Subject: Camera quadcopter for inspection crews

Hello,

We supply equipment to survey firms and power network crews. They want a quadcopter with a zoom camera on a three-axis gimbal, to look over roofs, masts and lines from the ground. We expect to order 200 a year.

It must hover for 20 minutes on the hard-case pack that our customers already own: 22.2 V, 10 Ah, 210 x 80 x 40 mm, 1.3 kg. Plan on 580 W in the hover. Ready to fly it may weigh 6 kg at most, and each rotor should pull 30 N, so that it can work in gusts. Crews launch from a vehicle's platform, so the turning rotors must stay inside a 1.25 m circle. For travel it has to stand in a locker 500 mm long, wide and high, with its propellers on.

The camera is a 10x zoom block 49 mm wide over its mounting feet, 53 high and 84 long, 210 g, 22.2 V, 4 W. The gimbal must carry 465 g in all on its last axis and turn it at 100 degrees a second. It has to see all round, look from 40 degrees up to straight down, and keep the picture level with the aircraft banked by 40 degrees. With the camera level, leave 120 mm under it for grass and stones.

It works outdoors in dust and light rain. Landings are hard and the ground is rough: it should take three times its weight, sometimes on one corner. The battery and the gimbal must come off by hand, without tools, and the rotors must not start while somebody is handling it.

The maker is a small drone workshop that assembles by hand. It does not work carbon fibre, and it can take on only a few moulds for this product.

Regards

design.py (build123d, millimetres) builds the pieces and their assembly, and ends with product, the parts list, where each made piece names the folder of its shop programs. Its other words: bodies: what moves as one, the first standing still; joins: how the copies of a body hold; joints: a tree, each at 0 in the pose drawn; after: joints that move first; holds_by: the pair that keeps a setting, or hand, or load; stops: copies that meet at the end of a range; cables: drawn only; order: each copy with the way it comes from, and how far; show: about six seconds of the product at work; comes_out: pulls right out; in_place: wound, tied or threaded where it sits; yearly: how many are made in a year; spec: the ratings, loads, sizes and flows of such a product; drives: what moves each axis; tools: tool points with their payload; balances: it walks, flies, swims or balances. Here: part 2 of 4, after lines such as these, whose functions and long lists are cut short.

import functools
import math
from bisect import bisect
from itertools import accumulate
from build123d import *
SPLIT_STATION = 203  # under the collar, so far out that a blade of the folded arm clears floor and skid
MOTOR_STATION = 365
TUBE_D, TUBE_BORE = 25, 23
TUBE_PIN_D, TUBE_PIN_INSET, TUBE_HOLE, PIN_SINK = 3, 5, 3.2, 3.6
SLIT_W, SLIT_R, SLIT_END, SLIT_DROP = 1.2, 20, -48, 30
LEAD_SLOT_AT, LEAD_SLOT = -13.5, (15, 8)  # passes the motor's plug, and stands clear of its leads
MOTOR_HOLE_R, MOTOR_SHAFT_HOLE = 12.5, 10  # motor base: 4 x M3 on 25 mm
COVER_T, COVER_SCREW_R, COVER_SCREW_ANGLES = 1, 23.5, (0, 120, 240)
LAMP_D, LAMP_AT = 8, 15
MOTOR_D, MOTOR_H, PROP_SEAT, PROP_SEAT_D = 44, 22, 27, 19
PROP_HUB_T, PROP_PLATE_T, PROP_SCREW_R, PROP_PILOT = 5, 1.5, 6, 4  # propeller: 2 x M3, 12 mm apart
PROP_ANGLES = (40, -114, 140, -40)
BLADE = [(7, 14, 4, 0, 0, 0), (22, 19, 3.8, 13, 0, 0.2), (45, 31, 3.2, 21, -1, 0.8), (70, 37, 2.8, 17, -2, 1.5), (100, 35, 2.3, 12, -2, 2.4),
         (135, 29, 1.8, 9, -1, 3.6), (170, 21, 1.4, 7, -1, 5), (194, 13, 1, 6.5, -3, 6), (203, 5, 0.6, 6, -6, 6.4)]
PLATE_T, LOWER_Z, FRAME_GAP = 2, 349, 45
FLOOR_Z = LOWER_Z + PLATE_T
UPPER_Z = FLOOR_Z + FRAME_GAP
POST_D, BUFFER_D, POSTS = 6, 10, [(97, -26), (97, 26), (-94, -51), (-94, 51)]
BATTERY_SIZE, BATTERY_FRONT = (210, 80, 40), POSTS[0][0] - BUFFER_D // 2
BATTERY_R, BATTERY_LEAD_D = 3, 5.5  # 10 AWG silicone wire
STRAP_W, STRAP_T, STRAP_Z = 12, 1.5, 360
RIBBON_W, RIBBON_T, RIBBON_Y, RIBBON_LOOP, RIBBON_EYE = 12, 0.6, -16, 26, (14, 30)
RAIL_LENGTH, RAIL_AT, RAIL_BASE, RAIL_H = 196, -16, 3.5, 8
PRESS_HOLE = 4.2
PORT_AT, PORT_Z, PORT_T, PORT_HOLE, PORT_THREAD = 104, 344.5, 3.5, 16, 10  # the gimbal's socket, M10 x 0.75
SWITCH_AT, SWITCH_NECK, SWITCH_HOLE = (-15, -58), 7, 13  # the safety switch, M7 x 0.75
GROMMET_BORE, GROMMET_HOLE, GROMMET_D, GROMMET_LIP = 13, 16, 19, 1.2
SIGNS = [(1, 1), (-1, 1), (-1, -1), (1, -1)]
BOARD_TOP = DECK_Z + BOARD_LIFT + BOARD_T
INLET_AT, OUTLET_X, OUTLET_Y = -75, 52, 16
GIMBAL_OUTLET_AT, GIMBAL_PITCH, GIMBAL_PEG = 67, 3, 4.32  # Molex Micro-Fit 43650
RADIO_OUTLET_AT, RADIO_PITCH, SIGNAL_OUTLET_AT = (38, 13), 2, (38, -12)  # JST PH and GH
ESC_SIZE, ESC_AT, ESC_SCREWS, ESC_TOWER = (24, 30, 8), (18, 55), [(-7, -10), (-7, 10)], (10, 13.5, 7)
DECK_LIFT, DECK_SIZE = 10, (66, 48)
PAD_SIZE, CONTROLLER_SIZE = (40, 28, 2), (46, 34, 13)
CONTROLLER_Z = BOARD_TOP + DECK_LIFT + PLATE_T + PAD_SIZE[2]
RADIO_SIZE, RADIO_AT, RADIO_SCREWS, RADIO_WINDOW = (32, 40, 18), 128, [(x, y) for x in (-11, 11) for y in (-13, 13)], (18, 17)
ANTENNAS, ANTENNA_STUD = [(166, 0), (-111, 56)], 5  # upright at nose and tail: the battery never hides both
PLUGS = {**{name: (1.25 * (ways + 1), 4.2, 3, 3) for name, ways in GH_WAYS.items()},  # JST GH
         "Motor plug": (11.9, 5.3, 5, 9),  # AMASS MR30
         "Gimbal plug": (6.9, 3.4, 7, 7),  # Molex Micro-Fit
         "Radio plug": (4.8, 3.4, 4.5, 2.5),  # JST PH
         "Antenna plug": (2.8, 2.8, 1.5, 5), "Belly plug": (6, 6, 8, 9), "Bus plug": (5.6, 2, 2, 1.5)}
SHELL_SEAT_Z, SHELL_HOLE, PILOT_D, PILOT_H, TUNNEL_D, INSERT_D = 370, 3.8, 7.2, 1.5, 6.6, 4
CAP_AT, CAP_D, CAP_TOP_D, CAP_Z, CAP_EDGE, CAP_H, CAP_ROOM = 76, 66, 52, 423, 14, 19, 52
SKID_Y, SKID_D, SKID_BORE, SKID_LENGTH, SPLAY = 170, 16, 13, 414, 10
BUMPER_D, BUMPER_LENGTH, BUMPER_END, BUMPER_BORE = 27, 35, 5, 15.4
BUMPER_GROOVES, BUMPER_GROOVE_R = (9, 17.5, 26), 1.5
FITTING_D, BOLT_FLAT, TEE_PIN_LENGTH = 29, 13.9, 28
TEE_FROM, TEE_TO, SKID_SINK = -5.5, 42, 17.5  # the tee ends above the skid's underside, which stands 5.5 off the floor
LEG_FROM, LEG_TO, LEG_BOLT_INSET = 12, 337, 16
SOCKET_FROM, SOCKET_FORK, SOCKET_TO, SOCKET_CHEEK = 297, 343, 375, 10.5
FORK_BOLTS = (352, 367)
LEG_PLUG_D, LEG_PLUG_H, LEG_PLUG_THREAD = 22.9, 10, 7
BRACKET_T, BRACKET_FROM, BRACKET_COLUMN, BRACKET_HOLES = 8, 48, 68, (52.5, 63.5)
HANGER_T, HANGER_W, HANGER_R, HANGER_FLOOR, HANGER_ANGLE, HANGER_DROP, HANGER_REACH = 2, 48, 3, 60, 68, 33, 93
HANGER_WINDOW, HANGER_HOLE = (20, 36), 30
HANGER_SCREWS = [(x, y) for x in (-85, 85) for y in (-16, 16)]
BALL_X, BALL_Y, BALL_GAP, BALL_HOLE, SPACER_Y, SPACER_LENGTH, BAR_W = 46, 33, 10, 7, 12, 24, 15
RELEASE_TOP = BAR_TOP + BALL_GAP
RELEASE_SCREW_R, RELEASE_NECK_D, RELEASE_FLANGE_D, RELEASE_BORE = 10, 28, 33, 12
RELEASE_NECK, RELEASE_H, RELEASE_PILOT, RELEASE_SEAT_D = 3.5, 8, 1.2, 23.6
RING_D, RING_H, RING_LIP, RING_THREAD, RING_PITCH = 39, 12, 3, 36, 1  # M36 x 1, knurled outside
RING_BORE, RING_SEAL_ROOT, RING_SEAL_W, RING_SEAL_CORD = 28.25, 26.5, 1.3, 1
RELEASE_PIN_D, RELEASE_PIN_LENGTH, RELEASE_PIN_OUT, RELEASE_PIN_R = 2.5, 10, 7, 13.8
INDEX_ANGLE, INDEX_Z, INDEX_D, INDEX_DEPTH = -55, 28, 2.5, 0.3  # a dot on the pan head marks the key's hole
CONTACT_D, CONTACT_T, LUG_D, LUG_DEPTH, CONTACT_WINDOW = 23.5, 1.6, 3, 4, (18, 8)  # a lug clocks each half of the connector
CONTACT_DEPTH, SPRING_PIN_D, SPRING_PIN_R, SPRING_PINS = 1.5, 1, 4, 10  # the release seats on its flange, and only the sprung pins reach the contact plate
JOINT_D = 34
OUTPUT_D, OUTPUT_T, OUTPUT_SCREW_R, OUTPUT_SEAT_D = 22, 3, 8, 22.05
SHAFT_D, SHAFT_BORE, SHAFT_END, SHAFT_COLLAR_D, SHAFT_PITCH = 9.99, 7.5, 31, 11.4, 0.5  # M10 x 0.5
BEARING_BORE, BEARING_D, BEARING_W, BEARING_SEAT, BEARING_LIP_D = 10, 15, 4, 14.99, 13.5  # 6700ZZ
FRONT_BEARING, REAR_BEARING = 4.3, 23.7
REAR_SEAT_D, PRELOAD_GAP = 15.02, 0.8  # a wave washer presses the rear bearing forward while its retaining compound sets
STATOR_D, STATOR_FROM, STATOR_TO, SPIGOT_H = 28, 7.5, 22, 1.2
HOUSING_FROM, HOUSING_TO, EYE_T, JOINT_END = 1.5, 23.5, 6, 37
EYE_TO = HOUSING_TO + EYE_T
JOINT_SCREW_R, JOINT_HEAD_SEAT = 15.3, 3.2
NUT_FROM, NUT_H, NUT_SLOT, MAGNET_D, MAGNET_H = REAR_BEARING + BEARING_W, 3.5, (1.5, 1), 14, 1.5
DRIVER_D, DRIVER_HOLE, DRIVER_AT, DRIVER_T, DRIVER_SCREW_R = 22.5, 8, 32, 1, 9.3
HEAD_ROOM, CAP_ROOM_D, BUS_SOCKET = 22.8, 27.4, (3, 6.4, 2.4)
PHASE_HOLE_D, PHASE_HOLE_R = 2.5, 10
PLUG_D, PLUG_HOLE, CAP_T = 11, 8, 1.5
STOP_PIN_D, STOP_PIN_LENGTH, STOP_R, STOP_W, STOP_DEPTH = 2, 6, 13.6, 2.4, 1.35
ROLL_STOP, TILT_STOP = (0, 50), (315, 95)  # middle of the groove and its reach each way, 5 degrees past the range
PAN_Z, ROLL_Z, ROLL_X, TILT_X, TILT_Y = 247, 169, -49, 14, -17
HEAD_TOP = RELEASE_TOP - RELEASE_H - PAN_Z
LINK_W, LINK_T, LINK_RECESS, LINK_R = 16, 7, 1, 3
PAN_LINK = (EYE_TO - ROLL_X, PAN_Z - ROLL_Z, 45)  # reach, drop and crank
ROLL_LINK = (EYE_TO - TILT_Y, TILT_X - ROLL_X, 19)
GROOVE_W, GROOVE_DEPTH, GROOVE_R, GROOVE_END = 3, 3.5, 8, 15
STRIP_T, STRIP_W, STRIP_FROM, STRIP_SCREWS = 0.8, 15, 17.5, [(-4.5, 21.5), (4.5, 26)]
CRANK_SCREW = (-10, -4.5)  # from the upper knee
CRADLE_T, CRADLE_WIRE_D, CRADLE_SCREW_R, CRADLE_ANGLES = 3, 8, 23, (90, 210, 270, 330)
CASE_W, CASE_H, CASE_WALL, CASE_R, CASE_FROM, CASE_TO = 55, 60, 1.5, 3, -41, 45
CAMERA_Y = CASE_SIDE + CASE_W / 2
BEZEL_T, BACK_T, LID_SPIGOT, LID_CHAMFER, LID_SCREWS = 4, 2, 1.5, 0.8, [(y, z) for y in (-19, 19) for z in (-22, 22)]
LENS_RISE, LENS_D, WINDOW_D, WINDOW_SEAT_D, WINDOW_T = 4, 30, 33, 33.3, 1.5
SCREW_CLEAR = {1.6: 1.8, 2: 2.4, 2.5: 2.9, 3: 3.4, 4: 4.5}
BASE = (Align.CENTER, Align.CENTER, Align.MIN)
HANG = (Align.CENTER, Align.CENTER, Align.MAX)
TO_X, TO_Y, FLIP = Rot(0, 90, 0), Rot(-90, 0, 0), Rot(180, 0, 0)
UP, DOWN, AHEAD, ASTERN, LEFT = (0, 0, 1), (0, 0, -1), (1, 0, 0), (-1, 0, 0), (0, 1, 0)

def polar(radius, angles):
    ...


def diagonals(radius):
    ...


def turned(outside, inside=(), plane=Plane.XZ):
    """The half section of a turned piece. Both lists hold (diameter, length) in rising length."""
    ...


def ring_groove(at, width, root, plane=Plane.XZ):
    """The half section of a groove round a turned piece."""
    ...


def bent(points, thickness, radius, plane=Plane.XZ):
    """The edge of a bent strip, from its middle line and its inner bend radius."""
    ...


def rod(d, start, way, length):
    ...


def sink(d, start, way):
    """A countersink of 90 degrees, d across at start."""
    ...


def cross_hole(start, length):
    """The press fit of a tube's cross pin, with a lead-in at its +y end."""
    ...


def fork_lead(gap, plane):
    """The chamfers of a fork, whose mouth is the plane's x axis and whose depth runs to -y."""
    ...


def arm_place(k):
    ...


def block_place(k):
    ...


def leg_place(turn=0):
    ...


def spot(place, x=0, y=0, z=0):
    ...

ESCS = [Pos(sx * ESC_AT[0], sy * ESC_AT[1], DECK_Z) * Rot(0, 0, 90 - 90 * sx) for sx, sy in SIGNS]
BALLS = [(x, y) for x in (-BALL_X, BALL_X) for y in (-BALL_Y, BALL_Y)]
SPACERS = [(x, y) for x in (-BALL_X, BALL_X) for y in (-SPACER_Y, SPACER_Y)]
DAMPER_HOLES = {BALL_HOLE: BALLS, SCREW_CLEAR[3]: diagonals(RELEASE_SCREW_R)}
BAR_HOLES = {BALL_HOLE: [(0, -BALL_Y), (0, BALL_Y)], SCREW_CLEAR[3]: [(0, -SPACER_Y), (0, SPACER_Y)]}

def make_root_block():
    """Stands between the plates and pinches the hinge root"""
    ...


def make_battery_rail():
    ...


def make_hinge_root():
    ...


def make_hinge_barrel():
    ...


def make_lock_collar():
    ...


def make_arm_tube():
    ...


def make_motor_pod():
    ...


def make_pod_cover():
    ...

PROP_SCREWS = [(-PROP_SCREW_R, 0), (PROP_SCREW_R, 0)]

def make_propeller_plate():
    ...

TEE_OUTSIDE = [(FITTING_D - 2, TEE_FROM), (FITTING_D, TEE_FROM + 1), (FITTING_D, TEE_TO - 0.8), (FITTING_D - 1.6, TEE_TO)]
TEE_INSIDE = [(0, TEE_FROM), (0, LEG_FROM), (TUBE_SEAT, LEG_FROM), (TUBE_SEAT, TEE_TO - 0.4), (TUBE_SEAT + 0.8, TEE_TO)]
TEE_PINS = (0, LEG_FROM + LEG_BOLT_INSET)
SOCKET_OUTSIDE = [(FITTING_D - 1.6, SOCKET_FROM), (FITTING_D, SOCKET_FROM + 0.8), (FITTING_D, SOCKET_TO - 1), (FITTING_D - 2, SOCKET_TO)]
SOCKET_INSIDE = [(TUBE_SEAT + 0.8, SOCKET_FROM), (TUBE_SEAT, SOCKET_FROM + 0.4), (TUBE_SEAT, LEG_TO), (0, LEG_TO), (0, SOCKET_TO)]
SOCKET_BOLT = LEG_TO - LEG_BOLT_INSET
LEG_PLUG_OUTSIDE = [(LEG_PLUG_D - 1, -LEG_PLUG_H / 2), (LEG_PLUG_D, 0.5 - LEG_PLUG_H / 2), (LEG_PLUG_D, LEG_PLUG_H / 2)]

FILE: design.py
def make_leg_bracket():
    """Stands between the plates and reaches out to the leg socket's fork"""
    low_in, low_out, high_out, high_in = [spot(leg_place(), 0, y, t)[1:] for y, t in ((-15, SOCKET_FORK), (10, SOCKET_FORK), (10, SOCKET_TO), (-14, SOCKET_TO))]
    with BuildPart() as bracket:
        with BuildSketch(Plane.YZ) as side:
            Polygon((BRACKET_FROM, FLOOR_Z), (BRACKET_COLUMN + 12, FLOOR_Z), low_in, low_out, high_out, high_in, (BRACKET_COLUMN, UPPER_Z), (BRACKET_FROM, UPPER_Z), align=None)
            fillet([v for v in side.vertices() if v.X > BRACKET_COLUMN + 15], 4.5)
            with BuildSketch(mode=Mode.SUBTRACT) as window:
                Polygon((BRACKET_FROM + 5, FLOOR_Z + 11), (BRACKET_COLUMN + 4, FLOOR_Z + 11), (BRACKET_COLUMN + 4, UPPER_Z - 11), (BRACKET_FROM + 5, UPPER_Z - 11), align=None)
                fillet(window.vertices(), 4.5)
            with Locations(*[spot(leg_place(), z=t)[1:] for t in FORK_BOLTS]):
                Circle(4.1 / 2, mode=Mode.SUBTRACT)
        extrude(amount=BRACKET_T / 2, both=True)
        add([rod(3, (0, y, z), (0, 0, sense), 7.5) for y in BRACKET_HOLES for z, sense in ((FLOOR_Z, 1), (UPPER_Z, -1))], mode=Mode.SUBTRACT)
    return bracket.part


def make_leg_socket():
    with BuildPart() as socket:
        revolve(turned(SOCKET_OUTSIDE, SOCKET_INSIDE), Axis.Z)
        with Locations((0, 0, SOCKET_FORK)):
            Box(BRACKET_T + 0.1, 40, 40, align=BASE, mode=Mode.SUBTRACT)
            with Locations((-SOCKET_CHEEK - 5, 0), (SOCKET_CHEEK + 5, 0)):
                Box(10, 40, 40, align=BASE, mode=Mode.SUBTRACT)
        extrude(fork_lead(BRACKET_T + 0.1, Plane((0, 0, SOCKET_TO), x_dir=(1, 0, 0), z_dir=(0, -1, 0))), 20, both=True, mode=Mode.SUBTRACT)
        # A slit on the outer side lets the two screws draw the socket onto the tube
        with BuildSketch(Plane.YZ):
            with Locations((SLIT_DROP, SOCKET_BOLT - 20)):
                SlotCenterToCenter(40, 2 * SLIT_R, rotation=90)
        extrude(amount=SLIT_W / 2, both=True, mode=Mode.SUBTRACT)
        with Locations(*[(s * (BOLT_FLAT + 5), 0, SOCKET_BOLT) for s in (-1, 1)]):
            Box(10, 40, 10, mode=Mode.SUBTRACT)
        add(rod(SCREW_CLEAR[3], (-20, 0, SOCKET_BOLT), (1, 0, 0), 40), mode=Mode.SUBTRACT)
        add([rod(d, (0, 0, t), (sense, 0, 0), 20) for t in FORK_BOLTS for d, sense in ((4.1, 1), (4, -1))], mode=Mode.SUBTRACT)
    return socket.part


def make_leg_tube():
    with BuildPart() as tube:
        with BuildSketch(Plane.XY.offset(LEG_FROM)):
            Circle(TUBE_D / 2)
            Circle(TUBE_BORE / 2, mode=Mode.SUBTRACT)
        extrude(amount=LEG_TO - LEG_FROM)
        add([rod(TUBE_HOLE, (0, -20, TEE_PINS[1]), (0, 1, 0), 40), rod(TUBE_HOLE, (-20, 0, SOCKET_BOLT), (1, 0, 0), 40)], mode=Mode.SUBTRACT)
    return tube.part


def make_leg_plug():
    """Bonded into the leg tube, it takes the socket's screws and keeps the tube round"""
    with BuildPart() as plug:
        revolve(turned(LEG_PLUG_OUTSIDE), Axis.Z)
        add([rod(3, (s * LEG_PLUG_D / 2, 0, 0), (-s, 0, 0), LEG_PLUG_THREAD + 0.5) for s in (-1, 1)], mode=Mode.SUBTRACT)
    return plug.part


def make_tee():
    with BuildPart() as tee:
        revolve(turned(TEE_OUTSIDE, TEE_INSIDE), Axis.Z)
        add([rod(SKID_D + 0.1, (-20, 0, 0), (1, 0, 0), 40), sink(SKID_SINK, (FITTING_D / 2, 0, 0), (-1, 0, 0))], mode=Mode.SUBTRACT)
        add([cut for t in TEE_PINS for cut in cross_hole((0, FITTING_D / 2, t), FITTING_D)], mode=Mode.SUBTRACT)
    return tee.part


def make_skid():
    with BuildPart() as skid:
        with BuildSketch(Plane.YZ):
            Circle(SKID_D / 2)
            Circle(SKID_BORE / 2, mode=Mode.SUBTRACT)
        extrude(amount=SKID_LENGTH / 2, both=True)
        add(rod(TUBE_HOLE, (0, -20, 0), (0, 1, 0), 40), mode=Mode.SUBTRACT)
    return skid.part


def make_bumper():
    depth = BUMPER_LENGTH - BUMPER_END
    with BuildPart() as bumper:
        Cylinder(BUMPER_D / 2, BUMPER_LENGTH, align=BASE)
        fillet(bumper.edges().filter_by(GeomType.CIRCLE), 3)
        with Locations(*[(0, 0, z) for z in BUMPER_GROOVES]):
            Torus(BUMPER_D / 2 + 0.2, BUMPER_GROOVE_R, mode=Mode.SUBTRACT)
        revolve(turned([(BUMPER_BORE + 1.6, 0), (BUMPER_BORE, 0.8), (BUMPER_BORE, depth)]), Axis.Z, mode=Mode.SUBTRACT)
    return bumper.part


# ---- Gimbal mount

HANGER_TOP = HANGER_FLOOR + HANGER_DROP / math.tan(math.radians(HANGER_ANGLE))
HANGER_LINE = [(-HANGER_REACH, HANGER_DROP), (-HANGER_TOP, HANGER_DROP), (-HANGER_FLOOR, 0), (HANGER_FLOOR, 0), (HANGER_TOP, HANGER_DROP), (HANGER_REACH, HANGER_DROP)]


def make_hanger():
    with BuildPart() as hanger:
        extrude(bent(HANGER_LINE, HANGER_T, HANGER_R), HANGER_W / 2, both=True)
        for s in (-1, 1):
            with BuildSketch(Plane(Pos(s * (HANGER_FLOOR + HANGER_TOP) / 2, 0, HANGER_DROP / 2) * Rot(0, -s * HANGER_ANGLE, 0))):
                RectangleRounded(*HANGER_WINDOW, 3)
            extrude(amount=HANGER_T, both=True, mode=Mode.SUBTRACT)
        with BuildSketch():
            SlotOverall(2 * HANGER_HOLE, HANGER_HOLE)
            with Locations(*SPACERS, *HANGER_SCREWS):
                Circle(SCREW_CLEAR[3] / 2)
        extrude(amount=HANGER_DROP + HANGER_T, both=True, mode=Mode.SUBTRACT)
    return hanger.part


def make_damper_bar():
    with BuildPart() as bar:
        with BuildSketch():
            SlotCenterToCenter(2 * BALL_Y, BAR_W, rotation=90)
            for d, places in BAR_HOLES.items():
                with Locations(*places):
                    Circle(d / 2, mode=Mode.SUBTRACT)
        extrude(amount=PLATE_T)
    return bar.part


def make_damper_plate():
    with BuildPart() as plate:
        with BuildSketch() as cross:
            Circle(23)
            for x, y in BALLS[:2]:
                SlotCenterPoint((0, 0), (x, y), BAR_W)
            fillet([v for v in cross.vertices() if abs(math.hypot(v.X, v.Y) - 23) < 0.01 and abs(v.Y) > 1], 4)
            # The window passes the belly plug, and its rims back the spring contacts
            RectangleRounded(*CONTACT_WINDOW, 2, mode=Mode.SUBTRACT)
            for d, places in DAMPER_HOLES.items():
                with Locations(*places):
                    Circle(d / 2, mode=Mode.SUBTRACT)
        extrude(amount=PLATE_T)
    return plate.part


RELEASE_OUTSIDE = [(RELEASE_SEAT_D - 0.7, -RELEASE_PILOT), (RELEASE_SEAT_D - 0.05, 0.3 - RELEASE_PILOT), (RELEASE_SEAT_D - 0.05, 0), (RELEASE_FLANGE_D, 0), (RELEASE_FLANGE_D, RELEASE_H - RELEASE_NECK - 0.5),
                   (RELEASE_FLANGE_D - 1, RELEASE_H - RELEASE_NECK), (RELEASE_NECK_D, RELEASE_H - RELEASE_NECK), (RELEASE_NECK_D, RELEASE_H - 0.4), (RELEASE_NECK_D - 0.8, RELEASE_H)]
RELEASE_INSIDE = [(RELEASE_BORE, -RELEASE_PILOT), (RELEASE_BORE, RELEASE_H)]
RING_OUTSIDE = [(RING_D - 0.8, 0), (RING_D, 0.4), (RING_D, RING_H - 0.8), (RING_D - 1.6, RING_H)]
RING_THREAD_TO, RING_SEAL_AT = 5, RELEASE_H - RELEASE_NECK + RING_LIP / 2
RING_INSIDE = [(RING_THREAD, 0), (RING_THREAD, RING_THREAD_TO), (RING_THREAD + 0.3, RING_THREAD_TO), (RING_THREAD + 0.3, RING_H - RING_LIP), (RING_BORE + 0.6, RING_H - RING_LIP),
               (RING_BORE, RING_H - RING_LIP + 0.6), (RING_BORE, RING_H)]
RING_Z = RELEASE_TOP - RELEASE_NECK + RING_LIP - RING_H
HEAD_THREAD_FROM, HEAD_RELIEF, HEAD_RELIEF_D = HEAD_TOP - 5.5, 2.5, RING_THREAD - 1.4
HEAD_OUTSIDE = [(STATOR_D - 0.6, HOUSING_TO - SPIGOT_H), (STATOR_D - 0.03, HOUSING_TO - SPIGOT_H + 0.3), (STATOR_D - 0.03, HOUSING_TO), (JOINT_D, HOUSING_TO), (RING_THREAD, HOUSING_TO + 1),
                (RING_THREAD, HEAD_TOP - 0.7), (HEAD_RELIEF_D, HEAD_TOP)]
REAR_LIP, CONTACT_Z = NUT_FROM + PRELOAD_GAP, HEAD_TOP - CONTACT_DEPTH - CONTACT_T
REAR_SEAT = [(REAR_SEAT_D + 0.6, HOUSING_TO - SPIGOT_H), (REAR_SEAT_D, HOUSING_TO - SPIGOT_H + 0.3), (REAR_SEAT_D, REAR_LIP), (BEARING_LIP_D, REAR_LIP), (BEARING_LIP_D, EYE_TO)]
HEAD_INSIDE = REAR_SEAT + [(HEAD_ROOM, EYE_TO), (HEAD_ROOM, CONTACT_Z), (RELEASE_SEAT_D, CONTACT_Z), (RELEASE_SEAT_D, HEAD_TOP - 0.3), (RELEASE_SEAT_D + 0.4, HEAD_TOP)]
JOINT_SCREWS, DRIVER_SCREWS = polar(JOINT_SCREW_R, (-90, 90)), polar(DRIVER_SCREW_R, (-90, 90))
RELEASE_PIN, INDEX_WAY = polar(RELEASE_PIN_R, [INDEX_ANGLE])[0], (*polar(-1, [INDEX_ANGLE])[0], 0)
INDEX_DOT = (*polar(RING_THREAD / 2, [INDEX_ANGLE])[0], INDEX_Z)
BASE_LUG, HEAD_LUG = (0, RELEASE_BORE / 2), (-RELEASE_SEAT_D / 2, 0)


def lug_way(lug, z):
    """The keyway that reaches from the axis to a connector's lug."""
    with BuildSketch(Plane.XY.offset(z)) as keyway:
        SlotCenterPoint((lug[0] / 2, lug[1] / 2), lug, LUG_D)
    return keyway.sketch


def make_release_base():
    with BuildPart() as base:
        revolve(turned(RELEASE_OUTSIDE, RELEASE_INSIDE), Axis.Z)
        revolve(ring_groove(RING_SEAL_AT, RING_SEAL_W, RING_SEAL_ROOT), Axis.Z, mode=Mode.SUBTRACT)
        extrude(lug_way(BASE_LUG, RELEASE_H), LUG_DEPTH, dir=DOWN, mode=Mode.SUBTRACT)
        add([rod(3, (x, y, RELEASE_H), DOWN, 7.5) for x, y in diagonals(RELEASE_SCREW_R)], mode=Mode.SUBTRACT)
        add(rod(RELEASE_PIN_D - 0.02, (*RELEASE_PIN, 0), UP, RELEASE_PIN_LENGTH - RELEASE_PIN_OUT + 0.5), mode=Mode.SUBTRACT)
    return base.part


def make_release_ring():
    with BuildPart() as ring:
        revolve(turned(RING_OUTSIDE, RING_INSIDE), Axis.Z)
    return ring.part


def make_pan_head():
    with BuildPart() as head:
        revolve(turned(HEAD_OUTSIDE, HEAD_INSIDE), Axis.Z)
        revolve(ring_groove(HEAD_THREAD_FROM - HEAD_RELIEF / 2, HEAD_RELIEF, HEAD_RELIEF_D), Axis.Z, mode=Mode.SUBTRACT)
        extrude(lug_way(HEAD_LUG, HEAD_TOP), HEAD_TOP - CONTACT_Z, dir=DOWN, mode=Mode.SUBTRACT)
        add([rod(SCREW_CLEAR[1.6], (x, y, HEAD_TOP), DOWN, 20) for x, y in JOINT_SCREWS], mode=Mode.SUBTRACT)
        add([rod(JOINT_HEAD_SEAT, (x, y, JOINT_END), UP, 10) for x, y in JOINT_SCREWS], mode=Mode.SUBTRACT)
        add([rod(2, (x, y, EYE_TO), DOWN, 10) for x, y in DRIVER_SCREWS] + [rod(PHASE_HOLE_D, (-PHASE_HOLE_R, 0, EYE_TO), DOWN, 10)], mode=Mode.SUBTRACT)
        add([rod(RELEASE_PIN_D + 0.1, (*RELEASE_PIN, HEAD_TOP), DOWN, RELEASE_PIN_OUT + 0.5), sink(RELEASE_PIN_D + 0.6, (*RELEASE_PIN, HEAD_TOP), DOWN)], mode=Mode.SUBTRACT)
        add([rod(INDEX_D, INDEX_DOT, INDEX_WAY, INDEX_DEPTH), Solid.make_cone(INDEX_D / 2, 0, 0.3 * INDEX_D, Plane(INDEX_DOT, z_dir=INDEX_WAY).offset(INDEX_DEPTH))], mode=Mode.SUBTRACT)
    return head.part


# ---- Gimbal joints: pan, roll and tilt share these pieces

HOUSING_OUTSIDE = [(JOINT_D - 0.8, HOUSING_FROM), (JOINT_D, HOUSING_FROM + 0.4), (JOINT_D, HOUSING_TO - 0.3), (JOINT_D - 0.6, HOUSING_TO)]
HOUSING_INSIDE = [(OUTPUT_D + 0.6, HOUSING_FROM), (OUTPUT_D + 0.6, OUTPUT_T + 0.4), (BEARING_LIP_D, OUTPUT_T + 0.4), (BEARING_LIP_D, FRONT_BEARING), (BEARING_SEAT, FRONT_BEARING),
                  (BEARING_SEAT, STATOR_FROM - 0.3), (BEARING_SEAT + 0.6, STATOR_FROM), (STATOR_D, STATOR_FROM), (STATOR_D, HOUSING_TO - 0.3), (STATOR_D + 0.6, HOUSING_TO)]
SHAFT_RELIEF = (NUT_FROM - 0.7, NUT_FROM + 0.2)
SHAFT_OUTSIDE = [(OUTPUT_D - 0.6, 0), (OUTPUT_D, 0.3), (OUTPUT_D, OUTPUT_T), (SHAFT_COLLAR_D, OUTPUT_T), (SHAFT_COLLAR_D, FRONT_BEARING), (SHAFT_D, FRONT_BEARING), (SHAFT_D, SHAFT_RELIEF[0]),
                 (BEARING_BORE - 0.7, SHAFT_RELIEF[0]), (BEARING_BORE - 0.7, SHAFT_RELIEF[1]), (SHAFT_D, SHAFT_RELIEF[1]), (SHAFT_D, SHAFT_END - 0.4), (SHAFT_D - 0.8, SHAFT_END)]
SHAFT_INSIDE = [(SHAFT_BORE + 3, 0), (SHAFT_BORE, 1.5), (SHAFT_BORE, SHAFT_END)]
NUT_OUTSIDE = [(SHAFT_COLLAR_D, 0), (SHAFT_COLLAR_D, NUT_H - 0.2), (SHAFT_COLLAR_D - 0.4, NUT_H)]
JOINT_CAP_OUTSIDE = [(JOINT_D - 0.6, EYE_TO), (JOINT_D, EYE_TO + 0.3), (JOINT_D, JOINT_END - 0.3), (JOINT_D - 0.6, JOINT_END)]
JOINT_CAP_INSIDE = [(CAP_ROOM_D + 0.8, EYE_TO), (CAP_ROOM_D, EYE_TO + 0.4), (CAP_ROOM_D, JOINT_END - CAP_T), (PLUG_HOLE, JOINT_END - CAP_T), (PLUG_HOLE, JOINT_END)]
PLUG_OUTSIDE = [(PLUG_HOLE - 0.5, -CAP_T), (PLUG_HOLE - 0.06, 0.3 - CAP_T), (PLUG_HOLE - 0.06, 0), (PLUG_D, 0), (PLUG_D, 0.6), (PLUG_D - 1, 1.1)]
PLUG_INSIDE = [(0, -CAP_T), (0, 0.3), (4, 0.3), (4, 1.1)]


def stop_groove(z, middle, reach):
    """Where the housing's stop pin runs. It keeps roll and tilt without power from winding up their leads"""
    with BuildSketch(Plane.XY.offset(z)) as groove:
        SlotArc(Edge.make_circle(STOP_R, start_angle=middle - reach, end_angle=middle + reach), STOP_W)
    return groove.sketch


def make_joint_housing():
    with BuildPart() as housing:
        revolve(turned(HOUSING_OUTSIDE, HOUSING_INSIDE), Axis.Z)
        add(rod(STOP_PIN_D - 0.02, (0, STOP_R, 0), UP, STOP_PIN_LENGTH + 0.5), mode=Mode.SUBTRACT)
        add([rod(1.6, (x, y, HOUSING_TO), DOWN, 4.5) for x, y in JOINT_SCREWS], mode=Mode.SUBTRACT)
    return housing.part


def make_joint_shaft():
    with BuildPart() as shaft:
        revolve(turned(SHAFT_OUTSIDE, SHAFT_INSIDE), Axis.Z)
        add([rod(2, (x, y, 0), (0, 0, 1), OUTPUT_T) for x, y in diagonals(OUTPUT_SCREW_R)], mode=Mode.SUBTRACT)
    return shaft.part


def make_shaft_nut():
    with BuildPart() as nut:
        revolve(turned(NUT_OUTSIDE, [(BEARING_BORE, 0), (BEARING_BORE, NUT_H)]), Axis.Z)
        with Locations((0, 0, NUT_H)):
            Box(SHAFT_COLLAR_D + 2, *NUT_SLOT, align=HANG, mode=Mode.SUBTRACT)
    return nut.part


def make_joint_cap():
    with BuildPart() as cap:
        revolve(turned(JOINT_CAP_OUTSIDE, JOINT_CAP_INSIDE), Axis.Z)
        add([rod(SCREW_CLEAR[1.6], (x, y, EYE_TO), UP, 10) for x, y in JOINT_SCREWS], mode=Mode.SUBTRACT)
    return cap.part


def make_cap_plug():
    with BuildPart() as plug:
        revolve(turned(PLUG_OUTSIDE, PLUG_INSIDE), Axis.Z)
    return plug.part


def link_line(link, out=0.0, start=0.0, short=0.0):
    """A link's outer face in side view, moved outward by out: from the hub's axis round two knees to the eye's axis."""
    reach, drop, crank = link
    shift = out * math.tan(math.radians(22.5))
    return [(-start, LINK_RECESS + out), (crank - reach - shift, LINK_RECESS + out), (-reach - out, LINK_RECESS - crank + shift), (-reach - out, short - drop)]


def link_side(link):
    """The side view of a link, through hub, neck and eye."""
    reach, drop, crank = link
    outer, inner = link_line(link, 0, -JOINT_D / 2, -JOINT_D / 2), link_line(link, -LINK_T, -JOINT_D / 2, -JOINT_D / 2)
    inner = [inner[0], inner[1], (EYE_T - reach, inner[2][1] - LINK_T + EYE_T), (EYE_T - reach, inner[3][1])]
    with BuildSketch(Plane.XZ) as side:
        Polygon(*outer, *inner[::-1], align=None)
        for knees, radius in ((outer[1:3], LINK_R), (inner[1:3], 6)):
            fillet([v for v in side.vertices() if any(math.dist((v.X, v.Y), knee) < 0.01 for knee in knees)], radius)
    return side.sketch


def link_end(plane, length):
    """The round end of a link and its neck, which runs toward -x of the plane."""
    with BuildSketch(plane) as end:
        Circle(JOINT_D / 2)
        Rectangle(length, LINK_W, align=(Align.MAX, Align.CENTER))
        fillet([v for v in end.vertices() if -JOINT_D / 2 < v.X < 0], 4.5)
    return end.sketch


def eye_place(link):
    """The next joint, in a link's own frame."""
    return Pos(EYE_TO - link[0], 0, -link[1]) * Rot(0, -90, 0)


def crank_place(link):
    """The cover's screw on a link's crank, in the link's own frame."""
    return Pos(link[2] - link[0], 0, LINK_RECESS) * Rot(0, -45, 0) * Pos(*CRANK_SCREW)


def gimbal_link(link, stop=None):
    """A cranked link. Its hub is screwed to one joint's flange; its eye closes the next joint and holds the rear bearing."""
    reach, drop, crank = link
    eye = eye_place(link)
    with BuildPart() as arm:
        extrude(link_side(link), LINK_W / 2, both=True)
        with Locations((JOINT_D / 4, 0, 0), (-reach, 0, -drop - JOINT_D / 4)):
            Box(JOINT_D / 2 + 1, JOINT_D, JOINT_D / 2 + 1, mode=Mode.SUBTRACT)
        extrude(link_end(Plane.XY.offset(LINK_RECESS), 21), -LINK_T)
        extrude(link_end(Plane(eye * Pos(0, 0, EYE_TO) * Rot(0, 0, 180)), 21), -EYE_T)
        add(eye * rod(STATOR_D - 0.03, (0, 0, HOUSING_TO - SPIGOT_H), (0, 0, 1), SPIGOT_H))
        add(eye * revolve(turned(REAR_SEAT), Axis.Z, mode=Mode.PRIVATE), mode=Mode.SUBTRACT)
        for d, places in ((SCREW_CLEAR[1.6], JOINT_SCREWS), (2, DRIVER_SCREWS), (PHASE_HOLE_D, [(-PHASE_HOLE_R, 0)])):
            add([eye * rod(d, (x, y, EYE_TO), DOWN, 10) for x, y in places], mode=Mode.SUBTRACT)
        add([rod(2, (-reach, y, z - drop), (1, 0, 0), EYE_T) for y, z in STRIP_SCREWS], mode=Mode.SUBTRACT)
        add(crank_place(link) * rod(2, (0, 0, 0), (0, 0, -1), LINK_T), mode=Mode.SUBTRACT)
        Cylinder(OUTPUT_SEAT_D / 2, LINK_RECESS, align=BASE, mode=Mode.SUBTRACT)
        if stop:
            extrude(stop_groove(LINK_RECESS, *stop), STOP_DEPTH, dir=DOWN, mode=Mode.SUBTRACT)
        with Locations(Pos(0, 0, LINK_RECESS - LINK_T) * FLIP), Locations(*diagonals(OUTPUT_SCREW_R)):
            CounterSinkHole(1.1, 2.3, LINK_T, 90)
        # The wire groove, as a disc cutter leaves it
        with BuildSketch(Plane.XZ):
            with BuildLine() as path:
                FilletPolyline(*link_line(link, GROOVE_R - GROOVE_DEPTH, 0, GROOVE_END), radius=LINK_R + GROOVE_R - GROOVE_DEPTH)
            make_face(path.wire().offset_2d(GROOVE_R - 0.6).edges())
            offset(amount=0.6, kind=Kind.INTERSECTION)
        extrude(amount=GROOVE_W / 2, both=True, mode=Mode.SUBTRACT)
    return arm.part


def strip_line(link):
    return link_line(link, STRIP_T / 2, STRIP_FROM, STRIP_FROM)


def link_cover(link):
    """Closes the wire groove."""
    with BuildPart() as cover:
        extrude(bent(strip_line(link), STRIP_T, LINK_R), STRIP_W / 2, both=True)
        add([rod(SCREW_CLEAR[2], (-link[0], y, z - link[1]), (-1, 0, 0), 2) for y, z in STRIP_SCREWS], mode=Mode.SUBTRACT)
        add(crank_place(link) * rod(SCREW_CLEAR[2], (0, 0, 0), (0, 0, 1), 2), mode=Mode.SUBTRACT)
    return cover.part


def make_pan_arm():
    return gimbal_link(PAN_LINK)


def make_roll_arm():
    return gimbal_link(ROLL_LINK, ROLL_STOP)


def make_pan_arm_cover():
    return link_cover(PAN_LINK)


def make_roll_arm_cover():
    return link_cover(ROLL_LINK)


# ---- Camera

CRADLE_SCREWS = polar(CRADLE_SCREW_R, CRADLE_ANGLES)

def make_cradle():
    with BuildPart() as cradle:
        with BuildSketch(Plane.XY.offset(LINK_RECESS)) as star:
            Circle(JOINT_D / 2 - 1)
            for x, y in CRADLE_SCREWS:
                SlotCenterPoint((x * 0.6, y * 0.6), (x, y), 9)
            fillet([v for v in star.vertices() if abs(math.hypot(v.X, v.Y) - JOINT_D / 2 + 1) < 0.01 and abs(v.Y) > 0.1], 5)
            Circle(CRADLE_WIRE_D / 2, mode=Mode.SUBTRACT)
            with Locations(*CRADLE_SCREWS):
                Circle(SCREW_CLEAR[2.5] / 2, mode=Mode.SUBTRACT)
        extrude(amount=-CRADLE_T)
        Cylinder(OUTPUT_SEAT_D / 2, LINK_RECESS, align=BASE, mode=Mode.SUBTRACT)
        extrude(stop_groove(LINK_RECESS, *TILT_STOP), STOP_DEPTH, dir=DOWN, mode=Mode.SUBTRACT)
        with Locations(Pos(0, 0, LINK_RECESS - CRADLE_T) * FLIP), Locations(*diagonals(OUTPUT_SCREW_R)):
            CounterSinkHole(1.1, 2.3, CRADLE_T, 90)
    return cradle.part


def make_camera_case():
    with BuildPart() as case:
        with BuildSketch(Plane.YZ.offset(CASE_FROM)):
            RectangleRounded(CASE_W, CASE_H, CASE_R)
            RectangleRounded(CASE_W - 2 * CASE_WALL, CASE_H - 2 * CASE_WALL, CASE_R - CASE_WALL, mode=Mode.SUBTRACT)
        extrude(amount=CASE_TO - CASE_FROM)
        add([rod(d, (x, -CASE_W / 2, z), (0, 1, 0), 3) for d, x, z in [(CRADLE_WIRE_D, 0, 0)] + [(SCREW_CLEAR[2.5], *p) for p in CRADLE_SCREWS]], mode=Mode.SUBTRACT)
    return case.part


def camera_lid(thickness):
    """Closes one end of the case; its spigot points to -z."""
    with BuildPart() as lid:
        with BuildSketch():
            RectangleRounded(CASE_W, CASE_H, CASE_R)
        extrude(amount=thickness)
        chamfer(lid.edges().group_by(Axis.Z)[-1], LID_CHAMFER)
        with BuildSketch():
            RectangleRounded(CASE_W - 2 * CASE_WALL - 0.3, CASE_H - 2 * CASE_WALL - 0.3, CASE_R)
        extrude(amount=-LID_SPIGOT)
        with Locations(*[(x, y, thickness) for x, y in LID_SCREWS]):
            CounterSinkHole(1.1, 2.3, 10, 90)
    return lid.part


def make_camera_back():
    return camera_lid(BACK_T)


def make_camera_bezel():
    with BuildPart() as bezel:
        add(camera_lid(BEZEL_T))
        hollow = turned([(WINDOW_SEAT_D, -LID_SPIGOT), (WINDOW_SEAT_D, WINDOW_T), (LENS_D, WINDOW_T), (LENS_D, BEZEL_T - LID_CHAMFER), (LENS_D + 2 * LID_CHAMFER, BEZEL_T)])
        revolve(Pos(0, LENS_RISE, 0) * hollow, Axis((0, LENS_RISE, 0), (0, 0, 1)), mode=Mode.SUBTRACT)
    return bezel.part


# ---- Bought parts

HEADS = {"ISO4762": {1.6: (3, 1.6), 2.5: (4.5, 2.5), 3: (5.5, 3)}, "ISO7380": {2.5: (4.7, 1.4), 3: (5.7, 1.65), 4: (7.6, 2.2)}, "ISO7045": {2: (4, 1.6)}, "ISO10642": {2: (4.48, 1.24)}, "TAPPING": {2.2: (4.2, 1.8)}}
KEYS = {1.6: 1.5, 2: 1.3, 2.5: 1.5, 3: 2, 4: 2.5}


@functools.cache
def make_screw(name):
    standard, size = name.split()
    d, length = map(float, size.lstrip("M").split("x"))
    head, high = HEADS[standard][d]
    shank = [(0.2 * d, -length), (d, 0.8 * d - length)] if standard == "TAPPING" else [(0.76 * d, -length), (d, 0.12 * d - length)]
    top = 0 if standard == "ISO10642" else high
    with BuildPart() as screw:
        if standard == "ISO10642":
            revolve(turned([*shank, (d, -high), (head, 0)]), Axis.Z)
        elif standard == "ISO4762":
            revolve(turned([*shank, (d, 0), (head, 0), (head, 0.9 * high), (0.9 * head, high)]), Axis.Z)
        else:
            revolve(turned([*shank, (d, 0), (head, 0), (head, 0.15 * high)]), Axis.Z)
            with BuildSketch(Plane.XZ):
                with BuildLine():
                    crown = RadiusArc((0.26 * head, high), (head / 2, 0.15 * high), 0.55 * head)
                    Polyline(crown @ 1, (0, 0.15 * high), (0, high), crown @ 0)
                make_face()
            revolve(axis=Axis.Z)
        with BuildSketch(Plane.XY.offset(top)):
            if standard in ("ISO7045", "TAPPING"):
                Rectangle(1.9, 0.5)
                Rectangle(0.5, 1.9)
            else:
                RegularPolygon(KEYS[d] / 2, 6, major_radius=False)
        extrude(amount=-0.6 * high, mode=Mode.SUBTRACT)
    return screw.part


@functools.cache
def make_round(outside, inside=()):
    """Dowels, spacers, inserts and other plain round parts."""
    with BuildPart() as part:
        revolve(turned(outside, inside), Axis.Z)
    return part.part


def make_sleeve(d, bore, start, end):
    return make_round(((d, start), (d, end)), ((bore, start), (bore, end)))


def make_dowel(d, length):
    return make_round(((0.8 * d, 0), (d, 0.1 * d), (d, length - 0.1 * d), (0.8 * d, length)))


def make_press_nut(height):
    return make_round(((PRESS_HOLE + 0.09, -1.5), (PRESS_HOLE + 0.09, 0), (5.6, 0), (5.6, height)), ((3, -1.5), (3, height)))


@functools.cache
def make_deck_spacer():
    with BuildPart() as spacer:
        with BuildSketch():
            RegularPolygon(2.5, 6, major_radius=False)
        extrude(amount=DECK_LIFT)
        Cylinder(1.5, 6, align=HANG)
        add(rod(3, (0, 0, DECK_LIFT), (0, 0, -1), 7), mode=Mode.SUBTRACT)
    return spacer.part


@functools.cache
def make_o_ring(bore, cord):
    with BuildPart() as ring:
        Torus((bore + cord) / 2, cord / 2)
    return ring.part


def make_flanged(d, bore, flange, thickness, length, throat=None):
    """A sleeve that stands on its flange; throat is the bore in the flange."""
    inside = ((throat, 0), (throat, thickness), (bore, thickness), (bore, length)) if throat else ((bore, 0), (bore, length))
    return make_round(((flange, 0), (flange, thickness), (d, thickness), (d, length - 0.3), (d - 0.6, length)), inside)


def make_bush(d, bore, length):
    """A cable bush with eased mouths."""
    return make_round(((d, 0), (d, length)), ((bore + 0.8, 0), (bore, 0.8), (bore, length - 0.8), (bore + 0.8, length)))


@functools.cache
def make_thin_nut(d, across, height):
    with BuildPart() as nut:
        with BuildSketch():
            RegularPolygon(across / 2, 6, major_radius=False)
            Circle(d / 2, mode=Mode.SUBTRACT)
        extrude(amount=height)
    return nut.part


def make_safety_switch():
    with BuildPart() as switch:
        revolve(turned([(9.5, -14), (9.5, -PLATE_T), (SWITCH_NECK, -PLATE_T), (SWITCH_NECK, 3), (4, 3), (4, 8)]), Axis.Z)
        with Locations((-2, 0, -14), (2, 0, -14)):
            Box(2, 0.6, 5.1, align=HANG)
    return switch.part


def plug_section(name, inset=0.0):
    """Two cut corners key a plug."""
    width, height, _, _ = PLUGS[name]
    with BuildSketch() as section:
        Rectangle(width - 2 * inset, height - 2 * inset)
        chamfer(section.vertices().group_by(Axis.Y)[-1], height / 4)
    return section.sketch


@functools.cache
def make_plug(name):
    """The socket's mouth is at z = 0, and the leads leave toward +z."""
    with BuildPart() as plug:
        extrude(plug_section(name), PLUGS[name][2], dir=DOWN)
        extrude(plug_section(name), PLUGS[name][3], dir=UP)
    return plug.part


def socket_place(at, out, across):
    return Location(Plane(at, x_dir=across, z_dir=out))


def socket_rooms(sockets):
    """sockets: the plug that each takes, its mouth, the way it faces and the way its row runs."""
    return [socket_place(*where) * extrude(plug_section(name, 0.02), PLUGS[name][2], dir=DOWN, mode=Mode.PRIVATE) for name, *where in sockets]


@functools.cache
def make_unit(size, radius=2, holes=(), sockets=(), centre=(0, 0)):
    """A boxed unit standing on z = 0, with its blind holes (diameter, start, way, depth) and its sockets."""
    with BuildPart() as unit:
        with Locations(centre):
            Box(*size, align=BASE)
        fillet(unit.edges().filter_by(Axis.Z), radius)
        for cut in [rod(*hole) for hole in holes] + socket_rooms(sockets):
            add(cut, mode=Mode.SUBTRACT)
    return unit.part


@functools.cache
def make_speed_controller():
    with BuildPart() as controller:
        add(make_unit(ESC_SIZE))
        with Locations((ESC_TOWER[0] / 2 - 2, 0, ESC_SIZE[2])):
            Box(*ESC_TOWER, align=BASE)
        add([rod(3.2, (x, y, 0), UP, ESC_SIZE[2]) for x, y in ESC_SCREWS] + socket_rooms(ESC_SOCKETS), mode=Mode.SUBTRACT)
    return controller.part


def make_belly_socket():
    with BuildPart() as socket:
        revolve(turned([(PORT_THREAD, -PORT_LENGTH), (PORT_THREAD, 0), (PORT_THREAD + 3, 0), (PORT_THREAD + 3, PORT_LENGTH)]), Axis.Z)
        add(socket_rooms(PORT_SOCKETS), mode=Mode.SUBTRACT)
    return socket.part


def make_spring_contacts():
    with BuildPart() as block:
        add(rod(RELEASE_BORE - 0.05, (0, 0, -RELEASE_PILOT), UP, RELEASE_PILOT + RELEASE_H))
        add(rod(LUG_D - 0.1, (*BASE_LUG, RELEASE_H), DOWN, LUG_DEPTH))
        with PolarLocations(SPRING_PIN_R, SPRING_PINS):
            Cylinder(SPRING_PIN_D / 2, CONTACT_DEPTH, align=HANG)
    return block.part


def make_contact_plate():
    with BuildPart() as plate:
        with BuildSketch():
            Circle(CONTACT_D / 2)
            with Locations(HEAD_LUG):
                Circle(LUG_D / 2 - 0.05)
        extrude(amount=CONTACT_T)
        # Its header stands on the pan driver's stacking socket
        with Locations(STACK):
            Box(*STACK_SIZE[:2], CONTACT_Z - DRIVER_AT - DRIVER_T - STACK_SIZE[2], align=HANG)
    return plate.part


def make_battery():
    with BuildPart() as battery:
        Box(*BATTERY_SIZE, align=BASE)
        fillet(battery.edges(), BATTERY_R)
    return battery.part


def make_battery_ribbon():
    """Runs round the pack from end to end. Its loop hangs behind the strap, where a finger draws the pack out."""
    front, top = BATTERY_SIZE[0] / 2, BATTERY_SIZE[2]
    with BuildPart() as ribbon:
        with BuildSketch(Plane.XZ) as side:
            Polygon((front, 0), (front, top), (2 - front, top), *[(-front - RIBBON_LOOP, z) for z in RIBBON_EYE[::-1]], (2 - front, 0), align=None)
            fillet(side.vertices(), BATTERY_R)
            inside = side.sketch_local
            offset(amount=RIBBON_T)
            add(inside, mode=Mode.SUBTRACT)
        extrude(amount=RIBBON_W / 2, both=True)
    return ribbon.part


def make_battery_strap():
    """Each half is looped round a rear post; they lap behind the battery and draw it against the buffers."""
    (x, y), middle = POSTS[-1], BATTERY_R + STRAP_T / 2
    corner_x, corner_y = BATTERY_BACK + BATTERY_R, BATTERY_SIZE[1] / 2 - BATTERY_R
    lean = math.atan2(x - corner_x, y - corner_y)
    half = [(corner_x - middle, corner_y + middle * math.tan(lean / 2)), (x - middle * math.cos(lean), y + middle * math.sin(lean))]
    with BuildPart() as strap:
        extrude(bent([(u, -v) for u, v in half[::-1]] + half, STRAP_T, BATTERY_R, Plane.XY), STRAP_W, dir=(0, 0, 1))
        with Locations(*POSTS[2:]):
            Cylinder(POST_D / 2 + STRAP_T + 0.2, STRAP_W, align=BASE)
            Cylinder(POST_D / 2, STRAP_W, align=BASE, mode=Mode.SUBTRACT)
    return strap.part


@functools.cache
def make_connector(start, end, width, height, hollow=None, nose=None):
    """One half of a keyed XT connector lying along x; hollow and nose are (from, to) of its mating part."""
    def keyed(x, inset):
        with BuildSketch(Plane.YZ.offset(x)) as face:
            with Locations((0, height / 2)):
                Rectangle(width - 2 * inset, height - 2 * inset)
            chamfer(face.vertices().group_by(Axis.X)[-1], height / 5)
        return face.sketch
    with BuildPart() as half:
        extrude(keyed(start, 0), end - start)
        if hollow:
            extrude(keyed(hollow[0], 0.7), hollow[1] - hollow[0], mode=Mode.SUBTRACT)
        if nose:
            extrude(keyed(nose[0], 0.68), nose[1] - nose[0])
    return half.part


@functools.cache
def make_motor_base():
    with BuildPart() as base:
        revolve(turned([(34, 0), (36, 1), (36, 4), (12, 4), (12, 18)], [(9, 0), (9, 18)]), Axis.Z)
        with BuildSketch():
            with PolarLocations(-LEAD_SLOT_AT, 4):
                SlotOverall(LEAD_SLOT[0], 5, rotation=90)
        extrude(amount=4, mode=Mode.SUBTRACT)
        add([rod(3, (x, y, 0), (0, 0, 1), 4) for x, y in diagonals(MOTOR_HOLE_R)], mode=Mode.SUBTRACT)
    return base.part


@functools.cache
def make_winding(bore, d, start, end, slots, inward=False):
    """A wound stator: a yoke and one coil on each tooth."""
    yoke = (d - 3, d) if inward else (bore, 0.5 * d)
    inner, outer = (bore / 2, d / 2 - 1) if inward else (0.25 * d - 1, d / 2)
    with BuildPart() as stator:
        revolve(turned([(yoke[1] - 0.6, start), (yoke[1], start + 0.3), (yoke[1], end)], [(yoke[0], start), (yoke[0], end)]), Axis.Z)
        with BuildSketch(Plane.XY.offset(start + 0.3)):
            with PolarLocations((inner + outer) / 2, slots):
                RectangleRounded(outer - inner, 2 * math.pi * (inner + 1) / slots - 0.7, 0.7)
        extrude(amount=end - start - 0.3)
    return stator.part


@functools.cache
def make_motor_bell():
    with BuildPart() as bell:
        revolve(turned([(MOTOR_D, 4.5), (MOTOR_D, 17.5), (MOTOR_D - 8, MOTOR_H), (9, MOTOR_H), (9, 23.4), (PROP_SEAT_D, 23.5), (PROP_SEAT_D, PROP_SEAT), (PROP_PILOT, PROP_SEAT), (PROP_PILOT, PROP_SEAT + 6), (0, PROP_SEAT + 6)],
                       [(40.6, 4.5), (40.6, 17), (35, MOTOR_H - 1.8), (0, MOTOR_H - 1.8)]), Axis.Z)
        Cylinder(1.98, MOTOR_H - 1, align=BASE)
        # Windows between six spokes
        with BuildSketch(Plane.XY.offset(17.8)) as windows:
            Circle(20.6)
            Circle(9, mode=Mode.SUBTRACT)
            with PolarLocations(0, 3, angular_range=180):
                Rectangle(MOTOR_D, 4.5, mode=Mode.SUBTRACT)
            fillet(windows.vertices(), 1.5)
        extrude(amount=4.5, mode=Mode.SUBTRACT)
        add([rod(3, (x, y, PROP_SEAT), (0, 0, -1), 4) for x, y in PROP_SCREWS], mode=Mode.SUBTRACT)
    return bell.part


@functools.cache
def make_propeller(hand):
    """Turns anticlockwise from above if hand is 1."""
    foils = []
    for radius, chord, thick, pitch, sweep, rise in BLADE:
        frame = Pos(radius, hand * sweep, PROP_HUB_T / 2 + rise) * Rot(hand * pitch, 0, 0)
        points = [(-0.5, 0.03), (-0.15, 0.42), (0.2, 0.55), (0.43, 0.3), (0.5, 0), (0.42, -0.3), (0.15, -0.42), (-0.2, -0.25), (-0.5, -0.1)]
        points = [spot(frame, 0, hand * u * chord, v * thick) for u, v in points]
        foils.append(Wire([Edge.make_spline([Vector(p) for p in points], parameters=list(range(len(points)))), Edge.make_line(points[-1], points[0])]))
    with BuildPart() as propeller:
        Cylinder(11, PROP_HUB_T, align=BASE)
        with PolarLocations(0, 2):
            add(Solid.make_loft(foils))
        Hole(PROP_PILOT / 2 + 0.02)
        with Locations(*PROP_SCREWS):
            Hole(1.6)
    return propeller.part


@functools.cache
def make_damper_ball():
    neck, lip = BALL_HOLE / 2, 5
    with BuildPart() as ball:
        with BuildSketch(Plane.XZ):
            with BuildLine():
                Polyline((lip, 0), (neck, 0), (neck, -PLATE_T), (lip, -PLATE_T), (lip - 0.8, -PLATE_T - 1.5), (2, -PLATE_T - 1.5), (2, BALL_GAP + PLATE_T + 1.5), (lip - 0.8, BALL_GAP + PLATE_T + 1.5),
                         (lip, BALL_GAP + PLATE_T), (neck, BALL_GAP + PLATE_T), (neck, BALL_GAP), (lip, BALL_GAP))
                ThreePointArc((lip, BALL_GAP), (7.5, BALL_GAP / 2), (lip, 0))
            make_face()
        revolve(axis=Axis.Z)
    return ball.part


@functools.cache
def make_driver_board():
    with BuildPart() as board:
        revolve(turned([(DRIVER_D, 0), (DRIVER_D, DRIVER_T)], [(DRIVER_HOLE, 0), (DRIVER_HOLE, DRIVER_T)]), Axis.Z)
        # A notch passes the bus that comes up from the link
        with Locations((DRIVER_D / 2, 0, 0)):
            Cylinder(1.8, DRIVER_T, align=BASE, mode=Mode.SUBTRACT)
        add([rod(3.4, (x, y, 0), DOWN, DRIVER_AT - EYE_TO) for x, y in DRIVER_SCREWS])
        with Locations((0, 0, DRIVER_T)):
            with Locations((6, -6.5), (6, 6.5), (-6, -6.5)):
                Box(3, 3, 1, align=BASE)
            with Locations(STACK):
                Box(*STACK_SIZE, align=BASE)
            with Locations(*[(at[0], 0) for _, at, _, _ in DRIVER_SOCKETS]):
                Box(*BUS_SOCKET, align=(Align.MAX, Align.CENTER, Align.MIN))
        add([rod(2.2, (x, y, DRIVER_T), DOWN, 5) for x, y in DRIVER_SCREWS] + socket_rooms(DRIVER_SOCKETS), mode=Mode.SUBTRACT)
    return board.part


def make_zoom_block():
    back, front = CASE_FROM + LID_SPIGOT, CASE_TO - LID_SPIGOT
    with BuildPart() as block:
        with BuildSketch(Plane.YZ.offset(back)):
            RectangleRounded(46, 53, 2)
        extrude(amount=front - back)
        # The lens barrel lies free between the sensor housing and the front plate
        with Locations((26, 0, 0)):
            Box(front - 4 - 26, 60, 60, align=(Align.MIN, Align.CENTER, Align.CENTER), mode=Mode.SUBTRACT)
        add(rod(WINDOW_D - 1, (20, 0, LENS_RISE), (1, 0, 0), CASE_TO - 0.5 - 20))
        add([rod(6, (x, CASE_WALL - CASE_W / 2, z), (0, 1, 0), 5) for x, z in CRADLE_SCREWS])
        add([rod(*hole) for hole in ZOOM_HOLES], mode=Mode.SUBTRACT)
    return block.part


ZOOM_HOLES = ([(2.5, (x, CASE_WALL - CASE_W / 2, z), (0, 1, 0), 6) for x, z in CRADLE_SCREWS]
              + [(2, (x, y, z), (sense, 0, 0), 5) for y, z in LID_SCREWS for x, sense in ((CASE_FROM + LID_SPIGOT, 1), (CASE_TO - LID_SPIGOT, -1))])
RADIO_HOLES = tuple((3, (x, y, RADIO_SIZE[2]), (0, 0, -1), 6) for x, y in RADIO_SCREWS)
PORT_LENGTH, STACK, STACK_SIZE = 6, Pos(-5.3, 6.3, 0) * Rot(0, 0, 45), (4.5, 2.2, 1.4)

# The sockets of each unit
CONTROLLER_SOCKETS = (*[("Throttle plug", (sx * 16, sy * CONTROLLER_SIZE[1] / 2, 4), (0, sy, 0), AHEAD) for sx, sy in SIGNS],
                      *[(name, (CONTROLLER_SIZE[0] / 2, y, 4), AHEAD, LEFT) for name, y in (("Supply plug", -9), ("CAN plug", 0.3), ("Serial plug", 9))],
                      *[(name, (-CONTROLLER_SIZE[0] / 2, y, 4), ASTERN, LEFT) for name, y in (("Switch plug", -10), ("Receiver plug", 2))])
ESC_SOCKETS = (("Motor plug", (ESC_TOWER[0] - 2, 0, ESC_SIZE[2] + ESC_TOWER[2] / 2), AHEAD, LEFT), ("Lamp plug", (ESC_SIZE[0] / 2, 0, 4.5), AHEAD, LEFT))
RADIO_SOCKETS = (("Video plug", (-4, 0, RADIO_SIZE[2]), UP, LEFT), *[("Antenna plug", (4, y, RADIO_SIZE[2]), UP, LEFT) for y in (-3, 3)])
SIGNAL_SOCKETS, PH_SOCKETS, MICRO_FIT_SOCKETS = (("Supply plug", (0, 0, 4.2), UP, LEFT),), (("Radio plug", (0, 0, 6), UP, LEFT),), (("Gimbal plug", (9, 0, 2.2), AHEAD, LEFT),)
PORT_SOCKETS = (("Belly plug", (0, 0, -PORT_LENGTH), DOWN, LEFT),)
DRIVER_SOCKETS = tuple(("Bus plug", (x, 0, DRIVER_T + BUS_SOCKET[2] / 2), AHEAD, LEFT) for x in (-7.6, 7.3))  # out, in


# ---- Places

ARMS = [arm_place(k) for k in range(4)]
BLOCKS = [block_place(k) for k in range(4)]
SPLITS = [arm * Pos(SPLIT_STATION, 0, 0) for arm in ARMS]
PODS = [arm * Pos(MOTOR_STATION, 0, 0) for arm in ARMS]
ROTORS = [pod * Rot(0, 0, angle) for pod, angle in zip(PODS, PROP_ANGLES)]
LEGS = [leg_place(turn) for turn in (0, 180)]
PAN = Pos(0, 0, PAN_Z)
ROLL_ARM = Location(Plane((ROLL_X, 0, ROLL_Z), x_dir=(0, 1, 0), z_dir=(-1, 0, 0)))
JOINTS = [PAN, PAN * eye_place(PAN_LINK), ROLL_ARM * eye_place(ROLL_LINK)]
LINKS = [(PAN, PAN_LINK), (ROLL_ARM, ROLL_LINK)]
CRADLE = Pos(TILT_X, TILT_Y, ROLL_Z) * Rot(90, 0, 0)
CAMERA = Pos(TILT_X, CAMERA_Y, ROLL_Z)
BEZEL = CAMERA * Location(Plane.YZ.offset(CASE_TO))
BACK = CAMERA * Rot(0, 0, 180) * Location(Plane.YZ.offset(-CASE_FROM))
CAP = Pos(CAP_AT, 0, CAP_Z)
RADIO = Pos(RADIO_AT, 0, UPPER_Z - RADIO_SIZE[2])
INLET = Pos(INLET_AT, 0, BOARD_TOP) * Rot(0, 0, 180)
OUTLETS = [Pos(sx * OUTLET_X, sy * OUTLET_Y, BOARD_TOP) * Rot(0, 0, sy * 90) for sx, sy in SIGNS]
GIMBAL_OUTLET, RADIO_OUTLET, SIGNAL_OUTLET = (Pos(x, y, BOARD_TOP) for x, y in ((GIMBAL_OUTLET_AT, 0), RADIO_OUTLET_AT, SIGNAL_OUTLET_AT))
CONTROLLER, PORT, SWITCH = Pos(0, 0, CONTROLLER_Z), Pos(PORT_AT, 0, FLOOR_Z), Pos(*SWITCH_AT, LOWER_Z) * FLIP
DRIVERS = [place * Pos(0, 0, DRIVER_AT) for place in JOINTS]
XT90, XT30 = (21, 10.3), (10.2, 5.2)  # AMASS XT90 and XT30: width, height
INLET_PLUG_END, OUTLET_PLUG_END = 37, 21
BATTERY_BACK = BATTERY_FRONT - BATTERY_SIZE[0]
BATTERY = Pos(BATTERY_FRONT - BATTERY_SIZE[0] / 2, 0, FLOOR_Z + RAIL_BASE)
HOSTS = [("Signal connector-1", SIGNAL_OUTLET, SIGNAL_SOCKETS), ("Radio socket-1", RADIO_OUTLET, PH_SOCKETS), ("Gimbal socket-1", GIMBAL_OUTLET, MICRO_FIT_SOCKETS),
         ("Flight controller-1", CONTROLLER, CONTROLLER_SOCKETS), ("Radio-1", RADIO, RADIO_SOCKETS), ("Belly socket-1", PORT, PORT_SOCKETS),
         *[(f"Speed controller-{k + 1}", place, ESC_SOCKETS) for k, place in enumerate(ESCS)],
         *[(f"Joint driver-{k + 1}", place, DRIVER_SOCKETS if k else DRIVER_SOCKETS[:1]) for k, place in enumerate(DRIVERS)]]
# For each copy of a plug, the unit that it sits in and its place
PLUGGED = {name: [(host, place * socket_place(*where)) for host, place, sockets in HOSTS for plug, *where in sockets if plug == name] for name in PLUGS}


def plugs(name):
    return [place * make_plug(name) for _, place in PLUGGED[name]]


if __name__ == "__main__":
    button_8, button_6 = make_screw("ISO7380 M3x8"), make_screw("ISO7380 M3x6")
    root_block, hinge_root, hinge_barrel, lock_collar, arm_tube = make_root_block(), make_hinge_root(), make_hinge_barrel(), make_lock_collar(), make_arm_tube()
    motor_pod, pod_cover, propeller_plate, battery_rail, damper_bar = make_motor_pod(), make_pod_cover(), make_propeller_plate(), make_battery_rail(), make_damper_bar()
    leg_bracket, leg_socket, leg_tube, leg_plug, tee, skid, bumper = make_leg_bracket(), make_leg_socket(), make_leg_tube(), make_leg_plug(), make_tee(), make_skid(), make_bumper()
    joint_housing, joint_shaft, shaft_nut, joint_cap, cap_plug = make_joint_housing(), make_joint_shaft(), make_shaft_nut(), make_joint_cap(), make_cap_plug()
    lamp = make_round(((LAMP_D - 2, -0.6), (LAMP_D, 0), (LAMP_D, COVER_T), (LAMP_D + 1.6, COVER_T), (LAMP_D + 1.6, COVER_T + 3)))
    insert = make_sleeve(INSERT_D, 3, -4, 0)
    antenna = make_round(((ANTENNA_STUD, -5.5), (ANTENNA_STUD, 0), (8, 0), (8, 6), (6.5, 8), (6, 28)))
    grommet = make_round(((GROMMET_D, -GROMMET_LIP), (GROMMET_D, 0), (GROMMET_HOLE, 0), (GROMMET_HOLE, PLATE_T), (GROMMET_D, PLATE_T), (GROMMET_D - 1, PLATE_T + GROMMET_LIP)),
                         ((GROMMET_BORE, -GROMMET_LIP), (GROMMET_BORE, PLATE_T + GROMMET_LIP)))
    thumb_screw = make_round(((2.3, -10), (3, -9.6), (3, -6.5), (2.2, -6.5), (2.2, 0), (6, 0), (6, 1), (12, 1), (12, 3.2), (11.4, 3.5)))
